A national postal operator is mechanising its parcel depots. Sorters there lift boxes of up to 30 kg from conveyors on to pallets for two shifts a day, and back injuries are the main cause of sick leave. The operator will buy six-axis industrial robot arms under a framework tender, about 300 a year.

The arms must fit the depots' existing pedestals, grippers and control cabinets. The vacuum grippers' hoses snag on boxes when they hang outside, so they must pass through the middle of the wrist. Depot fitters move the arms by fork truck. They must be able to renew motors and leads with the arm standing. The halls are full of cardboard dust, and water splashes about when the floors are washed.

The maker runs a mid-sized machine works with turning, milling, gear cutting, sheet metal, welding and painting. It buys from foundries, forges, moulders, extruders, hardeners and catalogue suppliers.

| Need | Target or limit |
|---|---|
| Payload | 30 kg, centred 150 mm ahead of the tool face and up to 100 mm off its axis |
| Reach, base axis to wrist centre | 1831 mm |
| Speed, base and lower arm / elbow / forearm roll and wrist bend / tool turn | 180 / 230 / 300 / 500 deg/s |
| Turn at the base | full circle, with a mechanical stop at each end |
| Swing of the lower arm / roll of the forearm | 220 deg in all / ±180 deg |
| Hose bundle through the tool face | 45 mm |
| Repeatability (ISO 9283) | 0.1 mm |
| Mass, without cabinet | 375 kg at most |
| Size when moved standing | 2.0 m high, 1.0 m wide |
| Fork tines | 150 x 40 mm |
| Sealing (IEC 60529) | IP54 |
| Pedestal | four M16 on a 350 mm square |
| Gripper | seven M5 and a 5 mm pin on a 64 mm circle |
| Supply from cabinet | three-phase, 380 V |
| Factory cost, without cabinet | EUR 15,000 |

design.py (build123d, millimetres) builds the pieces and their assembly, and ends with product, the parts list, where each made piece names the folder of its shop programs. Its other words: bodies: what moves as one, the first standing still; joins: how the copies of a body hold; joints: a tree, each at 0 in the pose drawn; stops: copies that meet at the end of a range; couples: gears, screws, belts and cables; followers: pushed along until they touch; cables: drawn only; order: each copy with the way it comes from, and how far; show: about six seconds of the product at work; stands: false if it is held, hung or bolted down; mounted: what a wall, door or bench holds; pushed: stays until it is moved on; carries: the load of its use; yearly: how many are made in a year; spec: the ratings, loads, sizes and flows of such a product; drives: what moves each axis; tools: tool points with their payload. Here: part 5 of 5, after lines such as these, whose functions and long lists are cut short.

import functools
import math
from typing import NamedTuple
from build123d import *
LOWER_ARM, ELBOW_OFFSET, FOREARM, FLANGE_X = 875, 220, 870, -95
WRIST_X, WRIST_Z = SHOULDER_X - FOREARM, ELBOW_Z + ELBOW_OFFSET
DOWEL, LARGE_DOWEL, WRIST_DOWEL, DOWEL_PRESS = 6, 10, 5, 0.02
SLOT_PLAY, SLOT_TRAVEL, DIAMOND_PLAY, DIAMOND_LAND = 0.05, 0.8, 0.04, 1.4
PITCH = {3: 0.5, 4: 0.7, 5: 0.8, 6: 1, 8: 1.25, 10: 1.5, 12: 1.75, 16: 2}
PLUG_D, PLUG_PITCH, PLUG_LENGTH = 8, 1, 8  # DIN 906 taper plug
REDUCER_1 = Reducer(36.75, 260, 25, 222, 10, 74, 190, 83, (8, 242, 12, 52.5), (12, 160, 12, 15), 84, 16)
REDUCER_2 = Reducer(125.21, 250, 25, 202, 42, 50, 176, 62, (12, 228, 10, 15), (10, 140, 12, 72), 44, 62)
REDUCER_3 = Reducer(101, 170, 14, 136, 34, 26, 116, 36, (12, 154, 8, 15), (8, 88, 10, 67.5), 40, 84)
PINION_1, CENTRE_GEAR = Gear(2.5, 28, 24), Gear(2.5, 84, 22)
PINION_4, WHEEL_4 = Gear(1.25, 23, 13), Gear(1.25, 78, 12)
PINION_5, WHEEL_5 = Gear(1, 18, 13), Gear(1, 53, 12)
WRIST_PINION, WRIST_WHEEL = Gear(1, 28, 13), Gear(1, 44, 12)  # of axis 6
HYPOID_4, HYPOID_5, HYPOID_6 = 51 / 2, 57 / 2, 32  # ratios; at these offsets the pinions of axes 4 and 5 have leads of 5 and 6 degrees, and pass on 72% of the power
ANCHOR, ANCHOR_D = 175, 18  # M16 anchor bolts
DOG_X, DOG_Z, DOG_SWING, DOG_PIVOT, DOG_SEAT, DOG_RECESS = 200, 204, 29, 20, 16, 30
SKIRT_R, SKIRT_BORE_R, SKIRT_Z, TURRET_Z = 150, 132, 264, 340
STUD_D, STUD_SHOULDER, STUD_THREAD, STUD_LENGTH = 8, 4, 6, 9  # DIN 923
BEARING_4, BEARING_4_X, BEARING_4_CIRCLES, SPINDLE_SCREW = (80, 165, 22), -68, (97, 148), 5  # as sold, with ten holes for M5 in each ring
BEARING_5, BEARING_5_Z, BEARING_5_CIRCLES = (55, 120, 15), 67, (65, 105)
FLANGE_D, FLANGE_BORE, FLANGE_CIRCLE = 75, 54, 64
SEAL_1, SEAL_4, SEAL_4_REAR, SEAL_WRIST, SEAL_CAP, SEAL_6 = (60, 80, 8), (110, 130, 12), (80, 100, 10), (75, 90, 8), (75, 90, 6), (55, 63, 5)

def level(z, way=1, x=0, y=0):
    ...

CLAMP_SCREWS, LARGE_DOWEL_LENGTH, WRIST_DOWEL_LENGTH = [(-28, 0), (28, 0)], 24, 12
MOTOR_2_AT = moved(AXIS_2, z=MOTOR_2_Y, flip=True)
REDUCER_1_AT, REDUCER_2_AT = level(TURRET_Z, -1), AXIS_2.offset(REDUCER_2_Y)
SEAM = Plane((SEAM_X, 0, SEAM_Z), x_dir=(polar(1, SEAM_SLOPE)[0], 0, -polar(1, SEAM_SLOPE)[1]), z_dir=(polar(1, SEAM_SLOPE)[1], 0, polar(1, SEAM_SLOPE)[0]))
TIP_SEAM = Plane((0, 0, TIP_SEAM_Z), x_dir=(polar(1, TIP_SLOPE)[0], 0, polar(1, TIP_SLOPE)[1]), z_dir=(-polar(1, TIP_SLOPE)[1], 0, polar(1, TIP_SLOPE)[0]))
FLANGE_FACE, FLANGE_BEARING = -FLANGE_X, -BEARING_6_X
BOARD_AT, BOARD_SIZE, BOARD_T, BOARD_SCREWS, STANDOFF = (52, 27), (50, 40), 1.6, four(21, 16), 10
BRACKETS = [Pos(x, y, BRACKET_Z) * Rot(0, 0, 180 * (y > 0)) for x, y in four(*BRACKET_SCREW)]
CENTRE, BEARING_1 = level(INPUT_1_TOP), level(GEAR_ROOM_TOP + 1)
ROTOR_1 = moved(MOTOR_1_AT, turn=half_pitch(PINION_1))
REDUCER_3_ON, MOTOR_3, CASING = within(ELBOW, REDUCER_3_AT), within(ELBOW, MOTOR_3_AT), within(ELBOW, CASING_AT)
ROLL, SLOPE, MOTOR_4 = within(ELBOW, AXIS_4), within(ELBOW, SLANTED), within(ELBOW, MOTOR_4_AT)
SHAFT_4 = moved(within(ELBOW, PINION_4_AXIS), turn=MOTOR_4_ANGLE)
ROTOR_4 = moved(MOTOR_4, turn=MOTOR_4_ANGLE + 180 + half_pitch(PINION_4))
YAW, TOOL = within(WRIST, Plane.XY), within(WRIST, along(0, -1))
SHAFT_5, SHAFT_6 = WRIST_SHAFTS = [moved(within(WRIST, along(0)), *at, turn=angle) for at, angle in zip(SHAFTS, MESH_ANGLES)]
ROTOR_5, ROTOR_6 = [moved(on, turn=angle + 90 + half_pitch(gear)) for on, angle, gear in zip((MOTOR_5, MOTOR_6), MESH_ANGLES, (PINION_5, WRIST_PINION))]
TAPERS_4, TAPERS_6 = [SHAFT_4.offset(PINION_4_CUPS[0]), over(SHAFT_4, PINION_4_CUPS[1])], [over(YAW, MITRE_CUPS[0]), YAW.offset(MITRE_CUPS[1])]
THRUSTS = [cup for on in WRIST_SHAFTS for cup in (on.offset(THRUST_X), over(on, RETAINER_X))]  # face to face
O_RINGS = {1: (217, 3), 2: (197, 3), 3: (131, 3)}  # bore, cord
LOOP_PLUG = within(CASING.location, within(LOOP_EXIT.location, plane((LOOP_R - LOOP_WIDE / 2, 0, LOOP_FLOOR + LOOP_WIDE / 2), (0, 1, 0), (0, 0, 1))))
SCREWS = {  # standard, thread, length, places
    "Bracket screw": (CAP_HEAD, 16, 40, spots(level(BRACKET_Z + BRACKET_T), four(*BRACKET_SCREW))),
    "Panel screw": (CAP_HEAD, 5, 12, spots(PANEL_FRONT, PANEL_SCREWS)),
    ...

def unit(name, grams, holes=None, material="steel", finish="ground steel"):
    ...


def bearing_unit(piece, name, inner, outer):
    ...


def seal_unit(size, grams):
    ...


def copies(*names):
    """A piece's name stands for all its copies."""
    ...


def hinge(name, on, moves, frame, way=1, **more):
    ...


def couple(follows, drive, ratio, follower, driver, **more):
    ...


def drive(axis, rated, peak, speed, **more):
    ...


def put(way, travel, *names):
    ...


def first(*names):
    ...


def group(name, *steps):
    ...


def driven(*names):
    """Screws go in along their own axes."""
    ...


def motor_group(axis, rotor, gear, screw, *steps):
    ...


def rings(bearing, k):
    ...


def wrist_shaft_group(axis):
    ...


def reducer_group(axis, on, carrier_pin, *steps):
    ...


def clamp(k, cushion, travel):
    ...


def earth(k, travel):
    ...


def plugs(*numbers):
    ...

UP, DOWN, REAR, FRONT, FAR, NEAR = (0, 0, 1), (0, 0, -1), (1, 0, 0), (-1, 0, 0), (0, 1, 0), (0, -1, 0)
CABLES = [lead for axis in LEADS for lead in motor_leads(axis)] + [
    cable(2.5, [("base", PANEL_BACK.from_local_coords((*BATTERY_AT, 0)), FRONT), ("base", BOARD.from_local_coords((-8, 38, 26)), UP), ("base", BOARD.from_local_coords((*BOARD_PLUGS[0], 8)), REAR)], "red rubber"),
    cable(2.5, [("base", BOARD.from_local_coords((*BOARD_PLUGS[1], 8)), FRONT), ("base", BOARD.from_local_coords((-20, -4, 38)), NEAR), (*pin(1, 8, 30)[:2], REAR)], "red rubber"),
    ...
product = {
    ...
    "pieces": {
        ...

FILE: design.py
        **bearing_unit("Bearing 32205", "taper roller bearing 32205 B, 25 x 52 x 19.25, dynamic 35.8 kN, static 44 kN", 125, 65),
        **bearing_unit("Bearing 32005", "taper roller bearing 32005 X, 25 x 47 x 15, dynamic 27 kN, static 32.5 kN", 72, 40),
        **bearing_unit("Bearing 32004", "taper roller bearing 32004 X, 20 x 42 x 15, dynamic 24.2 kN, static 27 kN", 62, 36),
        "Needle bearing": unit("drawn cup needle bearing HK2516, 25 x 32 x 16, static 24 kN", 27, material="bearing steel"),
        "Large shim": unit("shim ring 25 x 35 x 1, steel, DIN 988", 3.7, finish="bright steel"),
        "Small shim": unit("shim ring 20 x 28 x 1, steel, DIN 988", 2.4, finish="bright steel"),
        "Seal 1": seal_unit(SEAL_1, 39),
        "Seal 4": seal_unit(SEAL_4, 90),
        "Tail seal": seal_unit(SEAL_4_REAR, 60),
        "Wrist seal": seal_unit(SEAL_WRIST, 32),
        "Cap seal": seal_unit(SEAL_CAP, 24),
        "Seal 6": seal_unit(SEAL_6, 7),
        **{f"O-ring {axis}": {"bought": "ORING {}x{}".format(*size), "material": "rubber NBR"} for axis, size in O_RINGS.items()},
        "Grommet": unit("slit rubber sealing insert for a 54 hole, with eight holes for leads and one for an earth wire", 42, material="rubber NBR", finish="black rubber"),
        "Loop plug": unit("slit rubber sealing insert 30 x 30 x 12, four holes 7 and four holes 6", 9, material="rubber NBR", finish="black rubber"),
        "Floor plug": unit("slit rubber sealing insert for a 40 hole, two holes 7 and two holes 6", 22, material="rubber NBR", finish="black rubber"),
        "Tube bush": unit("nylon cable bush for a 54 bore", 14, material="PA6", finish="black plastic"),
        "Felt ring": unit("oiled felt sealing strip 3 x 4, 259 long", 1, material="felt", finish="grey felt"),
        "Buffer": unit("rubber buffer plug 12 x 24, 90 Shore A", 3.5, material="rubber NBR", finish="black rubber"),
        "Base cushion": unit("slit rubber cable cushion 32 x 33 x 18, bore 28.2", 9, material="rubber NBR", finish="black rubber"),
        "Tube plug": unit("slit rubber sealing insert for a 54 hole, with twelve holes for leads and one for an earth wire", 33, material="rubber NBR", finish="black rubber"),
        "Large cushion": unit("slit rubber cable cushion 32 x 33 x 18, bore 24.6", 13, material="rubber NBR", finish="black rubber"),
        "Small cushion": unit("slit rubber cable cushion 32 x 33 x 18, bore 17", 18, material="rubber NBR", finish="black rubber"),
        "Power connector": unit("16B bulkhead housing with two levers and keyed modules, 9 poles 690 V 40 A, 12 poles 400 V 10 A, and earth", 280, material="aluminium", finish="grey paint"),
        "Encoder connector": unit("16B bulkhead housing with two levers and a keyed insert, 72 poles, 250 V 10 A", 260, material="aluminium", finish="grey paint"),
        "Battery box": unit("battery box with six 14505 primary lithium cells, 3.6 V", 150, material="ABS", finish="black plastic"),
        "Connector gasket": unit("flat gasket for a 16B bulkhead housing, 2 thick", 5, material="rubber NBR", finish="black rubber"),
        "Battery gasket": unit("flat gasket of the battery box, 62 x 24 x 2", 3.5, material="rubber NBR", finish="black rubber"),
        "Lock washer": unit("toothed lock washer DIN 6797 A, M4, 8 x 0.5", 0.1, material="spring steel", finish="zinc steel"),
        "Earth lug": unit("bare ring terminal 2.5 mm2, M4", 1.2, material="copper", finish="tin"),
        "Grease plug": {**unit("taper screw plug DIN906 M8x1, steel, hexagon socket 4", 2.5, finish="zinc steel"), "threads": [{"male": True, "d": PLUG_D, "pitch": PLUG_PITCH, "taper": "1:16", "from": [0, 0, 0], "to": [0, 0, -PLUG_LENGTH]}]},
        "Standoff": {"bought": f"STANDOFF M3x{STANDOFF}"},
        "Dog pivot": {"bought": "shoulder screw 20 x 40, M16, ISO 7379, 12.9", "material": "alloy steel 12.9", "finish": "blackened steel", "grams": 205, "threads": [{"male": True, "d": 16, "pitch": PITCH[16], "from": [0, 0, 0], "to": [0, 0, -27]}]},
        "Casing stud": {**unit("slotted shoulder screw DIN 923, M6, shoulder 8 x 4", 6.5, finish="zinc steel"), "threads": [{"male": True, "d": STUD_THREAD, "pitch": PITCH[STUD_THREAD], "from": [0, 0, 0], "to": [0, 0, -STUD_LENGTH]}]},
        "Large key": unit("feather key 8 x 7 x 16, round ends", 6.3, material="steel C45", finish="bright steel"),
        "Small key": unit("feather key 5 x 5 x 12, round ends", 2.1, material="steel C45", finish="bright steel"),
        "Plate dowel": {"bought": "ISO2338 4x12"},
        "Dowel": {"bought": "ISO2338 6x16"},
        "Large dowel": {"bought": f"ISO2338 {LARGE_DOWEL}x{LARGE_DOWEL_LENGTH}"},
        "Diamond pin": unit(f"diamond locating pin {LARGE_DOWEL} x {LARGE_DOWEL_LENGTH}, hardened, shank m6, head {LARGE_DOWEL - DIAMOND_PLAY}", 12),
        "Wrist dowel": {"bought": f"ISO2338 {WRIST_DOWEL}x{WRIST_DOWEL_LENGTH}"},
        **{name: {"bought": f"{standard} M{size}x{length}"} for name, (standard, size, length, _) in SCREWS.items()},
    },
    "bodies": {
        "base": copies("Base"),
        "dog": copies("Stop dog", "Buffer"),
        "turret": copies("Turret", "Skirt", "Skirt screw", "Stop pin", "Reducer 1 case", "Case 1 screw", "O-ring 1", "Bearing 6816 outer", "Seal 1", "Motor 1", "Motor 1 screw", "Motor 2", "Motor 2 screw", "Reducer 2 case", "Case 2 screw", "O-ring 2",
                         "Tube cap", "Tube cap screw", "Tube plug", "Harness bracket", "Harness bracket screw", "Harness clamp-4", "Large cushion-2", "Clamp screw-7", "Clamp screw-8", "Large dowel-3", "Large dowel-4", "Diamond pin-1", "Diamond pin-2", *(f"Grease plug-{k}" for k in range(1, 5))),
        "centre gear": copies("Centre gear", "Centre gear screw", "Reducer 1 input", "Bearing 6816 inner"),
        "rotor 1": copies("Rotor 1", "Pinion 1", "Large set screw-1"),
        "rotor 2": copies("Rotor 2", "Reducer 2 input", "Large set screw-2"),
        "lower arm": copies("Lower arm", "Reducer 2 carrier", "Carrier 2 screw", "Reducer 3 carrier", "Carrier 3 screw", "Large dowel-1", "Large dowel-2", "Foot lid", "Head lid", "Foot gasket", "Head gasket", "Lid screw", "Grommet",
                            "Harness clamp-5", "Large cushion-3", "Clamp screw-9", "Clamp screw-10", "Lock washer-3", "Earth lug-3", "Earth screw-3"),

        "elbow": copies("Elbow", "Reducer 3 case", "Case 3 screw", "Diamond pin-3", "O-ring 3", "Motor 3", "Motor 3 screw", "Loop floor", "Loop casing", "Front casing", "Casing stud", "Casing screw", "Felt ring", "Loop plug", "Harness clamp-1", "Large cushion-1", "Clamp screw-1", "Clamp screw-2",
                        "Bearing 4 outer", "Bearing 4 screw", "Seal 4", "Tail lid", "Tail lid screw", "Tail seal", "Bearing 32205 outer-1", "Bearing 32205 outer-2", "Gear cover", "Gear cover screw", "Dowel-1", "Dowel-2", "Motor 4", "Motor 4 screw",
                        *(f"Grease plug-{k}" for k in range(5, 9))),
        "rotor 3": copies("Rotor 3", "Reducer 3 input", "Large set screw-3"),
        "rotor 4": copies("Rotor 4", "Pinion 4", "Small set screw-1"),
        "shaft 4": copies("Hypoid pinion 4", "Wheel 4", "Bearing 32205 inner-1", "Bearing 32205 inner-2", "Large shim-1", "Large shim-2", "Large key-1", "End washer-1", "End screw-1"),
        "forearm": copies("Forearm", "Spindle", "Spindle screw", "Stack screw", "Dowel-5", "Bearing 4 inner", "Shim 4", "Hypoid ring 4", "Tail tube", "Forearm cover", "Forearm cover screw", "Motor plate", "Plate dowel", "Plate screw",
                          "Motor 5", "Motor spacer", "Bearing 6805 outer", "Motor 5 screw", "Motor 6", "Motor 6 screw", "Beam", "Beam top screw", "Beam low screw", "Dowel-3", "Dowel-4", "Tip cover", "Tip cover screw", "Retainer", "Retainer screw", "Needle bearing",
                          "Bearing 5 outer", "Bearing 5 screw", "Wrist seal-1", "Floor plug", "Harness clamp-2", "Small cushion", "Clamp screw-3", "Clamp screw-4", *(f"Bearing 32004 outer-{k}" for k in range(1, 5)), *(f"Grease plug-{k}" for k in range(11, 14))),
        "rotor 5": copies("Rotor 5", "Pinion 5", "Bearing 6805 inner", "Small set screw-2"),
        "rotor 6": copies("Rotor 6", "Wrist pinion", "Small set screw-3"),
        **{f"shaft {k + 4}": copies(f"Hypoid pinion {k + 4}", wheel, f"End washer-{k + 2}", f"Small key-{k}", f"Wheel screw-{k}",
                                    *(f"{name}-{n}" for name in ("Small shim", "Bearing 32004 inner") for n in (2 * k - 1, 2 * k))) for k, wheel in enumerate(("Wheel 5", "Wrist wheel"), 1)},
        "wrist": copies("Wrist body", "Wrist hub", "Hub screw", "Wrist dowel-1", "Wrist dowel-2", "Bearing 5 inner", "Shim 5", "Hypoid ring 5", "Ring 5 screw", "Bearing 32005 outer-1", "Bearing 32005 outer-2", "Wrist cap", "Cap screw", "Cap seal", "Seal 6",
                        "Bearing 6 outer", "Hose guide", "Guide screw", "Grease plug-9", "Grease plug-10"),
        "mitre shaft": copies("Mitre shaft", "Mitre spacer", "Hypoid ring 6", "Bearing 32005 inner-1", "Bearing 32005 inner-2", "Large shim-3", "Large shim-4", "Large shim-5", "End washer-2", "End screw-2"),
        "flange": copies("Tool flange", "Flange gear", "Flange screw", "Wrist dowel-3", "Wrist dowel-4", "Bearing 6 inner", "Shim 6"),
    },
    "joins": [copies("Felt ring-1", "Loop casing") + ["glue"], copies("Felt ring-2", "Front casing") + ["glue"]] + [copies(a, b) + ["press"] for a, b in (
        ("Cable tube", "Base"), ("Tube bush", "Cable tube"), ("Tube plug", "Tube cap"), ("Grommet", "Foot lid"), ("Loop plug", "Loop casing"), ("Floor plug", "Forearm"), ("Stop pin", "Skirt"), ("Buffer", "Stop dog"),
        ("Bearing 6816 inner", "Centre gear"), ("Bearing 6805 inner", "Pinion 5"), ("Seal 1", "Turret"), ("Seal 4", "Elbow"), ("Tail seal", "Tail lid"), ("Wrist seal-1", "Beam"), ("Cap seal", "Wrist cap"), ("Seal 6", "Wrist body"), ("Hypoid ring 6", "Mitre shaft"),
        ("Dowel-1", "Elbow"), ("Dowel-2", "Elbow"), ("Dowel-3", "Beam"), ("Dowel-4", "Beam"), ("Dowel-5", "Spindle"), ("Large dowel-3", "Turret"), ("Large dowel-4", "Turret"),
        ("Wrist dowel-1", "Wrist body"), ("Wrist dowel-2", "Wrist body"), ("Wrist dowel-3", "Flange gear"), ("Wrist dowel-4", "Flange gear"),
        *((f"Diamond pin-{axis}", f"Reducer {axis} case") for axis in (1, 2, 3)), ("Diamond pin-4", "Reducer 1 carrier"), ("Large dowel-1", "Reducer 2 carrier"), ("Large dowel-2", "Reducer 3 carrier"),
        *((copy, into) for piece, into in (("Standoff", "Connector panel"), ("Plate dowel", "Forearm"), ("Needle bearing", "Beam")) for copy in copies(piece)))],
    "joints": [
        hinge("axis 1", "base", "turret", level(TURRET_Z), range=[-188, 176]),
        hinge("axis 2", "turret", "lower arm", REDUCER_2_AT, range=[-155, 100]),
        hinge("axis 3", "lower arm", "elbow", REDUCER_3_ON, range=[-88, 220]),
        hinge("axis 4", "elbow", "forearm", ROLL.offset(BEARING_4_X), range=[-200, 200]),
        hinge("axis 5", "forearm", "wrist", YAW.offset(BEARING_5_Z), range=[-180, 180]),
        hinge("axis 6", "wrist", "flange", TOOL.offset(FLANGE_BEARING), -1, range=[-450, 450]),
        hinge("dog", "base", "dog", level(DOG_Z, x=DOG_X), range=[-DOG_SWING, DOG_SWING]),
        hinge("centre gear", "turret", "centre gear", CENTRE),
        hinge("rotor 1", "turret", "rotor 1", ROTOR_1),
        hinge("rotor 2", "turret", "rotor 2", MOTOR_2_AT),
        hinge("rotor 3", "elbow", "rotor 3", MOTOR_3),
        hinge("shaft 4", "elbow", "shaft 4", TAPERS_4[0]),
        hinge("rotor 4", "elbow", "rotor 4", ROTOR_4),
        hinge("shaft 5", "forearm", "shaft 5", THRUSTS[0]),
        hinge("rotor 5", "forearm", "rotor 5", ROTOR_5),
        hinge("mitre shaft", "wrist", "mitre shaft", TAPERS_6[1]),
        hinge("shaft 6", "forearm", "shaft 6", THRUSTS[2]),
        hinge("rotor 6", "forearm", "rotor 6", ROTOR_6),
    ],
    "stops": [{"joint": "dog", "at": way * DOG_SWING, "between": copies("Buffer", "Base")} for way in (-1, 1)],
    "followers": [{"joint": "dog", "between": copies("Stop dog", "Stop pin"), "pushed": True}],
    "couples": [
        couple("centre gear", "axis 1", REDUCER_1.ratio, "Reducer 1 input", "Reducer 1 carrier", unit=True),
        couple("rotor 1", "centre gear", -CENTRE_GEAR.teeth / PINION_1.teeth, "Pinion 1", "Centre gear"),
        couple("rotor 2", "axis 2", -REDUCER_2.ratio, "Reducer 2 input", "Reducer 2 carrier", unit=True),
        couple("rotor 3", "axis 3", REDUCER_3.ratio, "Reducer 3 input", "Reducer 3 carrier", unit=True),
        couple("shaft 4", "axis 4", HYPOID_4, "Hypoid pinion 4", "Hypoid ring 4", unit=True),
        couple("rotor 4", "shaft 4", -WHEEL_4.teeth / PINION_4.teeth, "Pinion 4", "Wheel 4"),
        couple("shaft 5", "axis 5", HYPOID_5, "Hypoid pinion 5", "Hypoid ring 5", unit=True),
        couple("rotor 5", "shaft 5", -WHEEL_5.teeth / PINION_5.teeth, "Pinion 5", "Wheel 5"),
        couple("mitre shaft", "axis 6", 1, "Mitre shaft", "Flange gear"),
        couple("shaft 6", "mitre shaft", HYPOID_6, "Hypoid pinion 6", "Hypoid ring 6", unit=True),  # shaft 6 also turns 32 times for each turn of axis 5, which the controller makes up for
        couple("rotor 6", "shaft 6", -WRIST_WHEEL.teeth / WRIST_PINION.teeth, "Wrist pinion", "Wrist wheel"),
    ],
    "drives": [drive(1, 840, 2100, 210), drive(2, 1590, 3975, 210), drive(3, 500, 1250, 265), drive(4, 111, 300, 331), drive(5, 105, 280, 341), drive(6, 65, 175, 571, **{"with": "axis 5"})],
    "tools": [{"on": "Tool flange-1", "at": [WRIST_X + FLANGE_X, 0, WRIST_Z], "payload_kg": 30}],
    "cables": CABLES,
    "order": [  # the base stands on a trestle, open from below; the leads go through each hole as its piece is fitted, and the slit plugs, cushions and clamps follow
        first("Base"),
        put(DOWN, 450, "Cable tube"), put(DOWN, 300, "Tube bush"), group("dog", first("Stop dog"), put(FAR, 40, "Buffer")), put(UP, 80, "@dog"), put(UP, 80, "Dog pivot"),
        reducer_group(1, REDUCER_1_AT, "Diamond pin-4", put(UP, 30, "Centre gear"), driven("Centre gear screw"), put(UP, 20, "Bearing 6816 inner", "Bearing 6816 outer")),
        group("skirt", first("Skirt"), put(DOWN, 60, "Stop pin")),
        group("turret", first("Turret"), put(DOWN, 90, "Seal 1"), put(DOWN, 90, "@reducer 1"), driven("Case 1 screw"), put(DOWN, 100, "Large dowel-3", "Large dowel-4"), put(DOWN, 100, "@skirt"), driven("Skirt screw")),
        put(UP, 200, "@turret"), driven("Carrier 1 screw"), *plugs(1, 2, 3, 4), put(FAR, 60, "Harness bracket"), driven("Harness bracket screw"),
        {"put": copies("Tube cap"), "path": [[0, 0, 32], [0, -200, 0]]}, driven("Tube cap screw"),
        motor_group(1, ROTOR_1, "Pinion 1", "Large set screw-1"), put(UP, 400, "@motor 1"), driven("Motor 1 screw"),
        reducer_group(2, REDUCER_2_AT, "Large dowel-1"), put(FAR, 150, "@reducer 2"), driven("Case 2 screw"),
        motor_group(2, MOTOR_2_AT, "Reducer 2 input", "Large set screw-2"), put(NEAR, 400, "@motor 2"), driven("Motor 2 screw"),
        put(FAR, 200, "Lower arm"), driven("Carrier 2 screw"),

        reducer_group(3, REDUCER_3_ON, "Large dowel-2"),
        group("shaft 4", first("Hypoid pinion 4"), put(SLOPE.z_dir, 70, "Large shim-1"), put(SLOPE.z_dir, 70, *rings(32205, 1)), put(SHAFT_4.x_dir, 30, "Large key-1"), put(SLOPE.z_dir, 50, "Wheel 4"),
              put(SLOPE.z_dir, 30, "Large shim-2"), put(SLOPE.z_dir, 30, *rings(32205, 2)), put(SLOPE.z_dir, 10, "End washer-1"), driven("End screw-1")),
        group("elbow", first("Elbow"), put(FAR, 150, "@reducer 3"), driven("Case 3 screw"), put(FRONT, 30, "Seal 4"), put(REAR, 200, "Bearing 4 inner", "Bearing 4 outer"), driven("Bearing 4 screw"),
              put(FRONT, 60, "Spindle"), put(FRONT, 30, "Dowel-5"), put(REAR, 200, "Shim 4"), put(REAR, 200, "Hypoid ring 4"), put(REAR, 200, "Tail tube"), driven("Stack screw"),
              put(SLOPE.z_dir, 120, "@shaft 4"), put(SLOPE.z_dir, 60, "Dowel-1", "Dowel-2"), put(SLOPE.z_dir, 80, "Gear cover"), driven("Gear cover screw"),
              *plugs(5, 6, 7, 8), put(FAR, 80, "Loop floor"), put(FAR, 80, "Casing stud")),
        put(NEAR, 200, "@elbow"), driven("Carrier 3 screw"),
        group("rear casing", first("Loop casing"), put(FAR, 30, "Felt ring-1")), group("front casing", first("Front casing"), put(FAR, 30, "Felt ring-2")),
        put(REAR, 140, "@rear casing"), put(FRONT, 120, "@front casing"), driven("Casing screw"),  # after the leads are laid on the open drum
        motor_group(4, ROTOR_4, "Pinion 4", "Small set screw-1"), put(SLOPE.z_dir, 60, "@motor 4"), driven("Motor 4 screw"),
        motor_group(3, MOTOR_3, "Reducer 3 input", "Large set screw-3"), put(NEAR, 300, "@motor 3"), driven("Motor 3 screw"),

        group("pinion 5", first("Pinion 5"), put(FRONT, 40, *rings(6805, 1))),
        motor_group(5, ROTOR_5, "@pinion 5", "Small set screw-2", put(FRONT, 80, "Motor spacer")), motor_group(6, ROTOR_6, "Wrist pinion", "Small set screw-3"),
        group("wrist motors", first("Motor plate"), *(step for axis in (5, 6) for step in (put(REAR, 80, f"@motor {axis}"), driven(f"Motor {axis} screw")))),
        group("forearm", first("Forearm"), put(FRONT, 30, "Plate dowel"), put(FRONT, 270, "@wrist motors"), driven("Plate screw")),
        put(FRONT, 60, "@forearm"), driven("Spindle screw"),
        group("tail lid", first("Tail lid"), put(FRONT, 20, "Tail seal")), put(REAR, 80, "@tail lid"), driven("Tail lid screw"),

        group("flange", first("Flange gear"), put(FRONT, 20, "Wrist dowel-3", "Wrist dowel-4"), put(FRONT, 20, "Shim 6"), put(FRONT, 20, "Bearing 6 inner", "Bearing 6 outer"), put(FRONT, 20, "Tool flange"), driven("Flange screw")),
        group("cap", first("Wrist cap"), put(REAR, 30, "Cap seal")),
        group("mitre shaft", first("Mitre shaft"), put(UP, 60, "Large shim-3"), put(UP, 60, *rings(32005, 1)), put(UP, 60, "Mitre spacer"), put(UP, 40, "Large shim-4")),
        group("hub", first("Wrist hub"), put(DOWN, 80, "@mitre shaft"), put(UP, 40, *rings(32005, 2)), put(UP, 30, "Large shim-5")),
        group("wrist", first("Wrist body"), put(FRONT, 60, "Seal 6"), put(UP, 20, "Wrist dowel-1", "Wrist dowel-2"), put(FRONT, 80, "@flange"), put(FRONT, 50, "@cap"), driven("Cap screw"), put(UP, 50, "@hub"), driven("Hub screw"),
              put(REAR, 120, "Hose guide"), driven("Guide screw"), *plugs(9, 10)),
        wrist_shaft_group(5), wrist_shaft_group(6),
        group("beam", first("Beam"), put(REAR, 180, "Needle bearing"), put(UP, 120, "Wrist seal-1"), put(UP, 120, "Bearing 5 inner", "Bearing 5 outer"), driven("Bearing 5 screw"), put(DOWN, 100, "@wrist"), put(UP, 100, "Shim 5"), put(UP, 100, "Hypoid ring 5"), driven("Ring 5 screw"),
              put(UP, 100, "Hypoid ring 6"), put(UP, 80, "End washer-2"), driven("End screw-2"), put(REAR, 250, "@shaft 5"), put(REAR, 250, "@shaft 6"), put(REAR, 60, "Retainer"), driven("Retainer screw"),
              *({"put": [f"Small key-{k}"], "path": [list(on.x_dir * 4), [50, 0, 0]]} for k, on in enumerate(WRIST_SHAFTS, 1)),
              put(REAR, 60, "Wheel 5", "Wrist wheel"), put(REAR, 30, "End washer-3", "End washer-4"), driven("Wheel screw"), put(REAR, 30, "Dowel-3", "Dowel-4"), *plugs(11, 12, 13)),
        put(FRONT, 60, "@beam"), driven("Beam top screw"), driven("Beam low screw"),
        put(TIP_SEAM.z_dir, 60, "Tip cover"), driven("Tip cover screw"), put(UP, 120, "Floor plug"), *clamp(2, "Small cushion", 120),
        put(SEAM.z_dir, 120, "Forearm cover"), driven("Forearm cover screw"),

        put(LOOP_PLUG.z_dir, 30, "Loop plug"), *clamp(1, "Large cushion-1", 40), *clamp(5, "Large cushion-3", 120), *earth(3, 120),
        put(FAR, 30, "Foot gasket", "Head gasket"), put(FAR, 30, "Foot lid", "Head lid"), driven("Lid screw"), put(FAR, 30, "Grommet"), *clamp(4, "Large cushion-2", 60), put(UP, 30, "Tube plug"),
        group("panel", first("Connector panel"), put(REAR, 20, "Standoff"), put(FRONT, 20, "Battery board"), driven("Board screw"), *earth(1, 20), put(REAR, 20, "Connector gasket", "Battery gasket"), put(REAR, 30, "Power connector", "Encoder connector"), driven("Connector screw"),
              put(REAR, 20, "Battery box"), driven("Battery box screw")),
        put(REAR, 30, "Panel gasket"), put(REAR, 60, "@panel"), driven("Panel screw"),
        *clamp(3, "Base cushion", 100), *earth(2, 300), put(DOWN, 30, "Base gasket"), put(DOWN, 30, "Base lid"), driven("Base lid screw"),
        *({"put": [name], "path": [[0, 0, 2], [0, math.copysign(120, at.position.Y), 0]]} for name, at in zip(("Fork bracket-1", "Fork bracket mirrored-1", "Fork bracket-2", "Fork bracket mirrored-2"), BRACKETS)),
        *({"put": [f"Bracket screw-{k}"], "path": [[0, 0, 60], [0, math.copysign(400, at.position.Y), 0]]} for k, at in enumerate(BRACKETS, 1)),
    ],
    "show": [
        {"move": {"axis 1": -55, "axis 2": -35, "axis 3": 10, "axis 4": 90, "axis 5": 65}, "seconds": 1.3},
        {"move": {"axis 2": -52, "axis 3": 8, "axis 5": 46}, "seconds": 0.7},
        {"move": {"axis 2": -15, "axis 3": 15, "axis 5": 90}, "seconds": 0.8},
        {"move": {"axis 1": 130, "axis 6": 95}, "seconds": 1.4},
        {"move": {"axis 2": -85, "axis 3": 65, "axis 5": 70}, "seconds": 1.2},
        {"move": {"axis 1": 0, "axis 2": 0, "axis 3": 0, "axis 4": 0, "axis 5": 0, "axis 6": 0}, "seconds": 1.4},
    ],
    "carries": [{"on": ["Tool flange-1"], "newtons": 300}],
    "stands": False,
    "mounted": ["Base-1"],
    "spec": {"grams": 337000, "ip": 54, "volts": 380, "mates": [["Tool flange-1", f"PCD {FLANGE_CIRCLE}"], ["Base-1", f"holes {2 * ANCHOR}"]]},
}
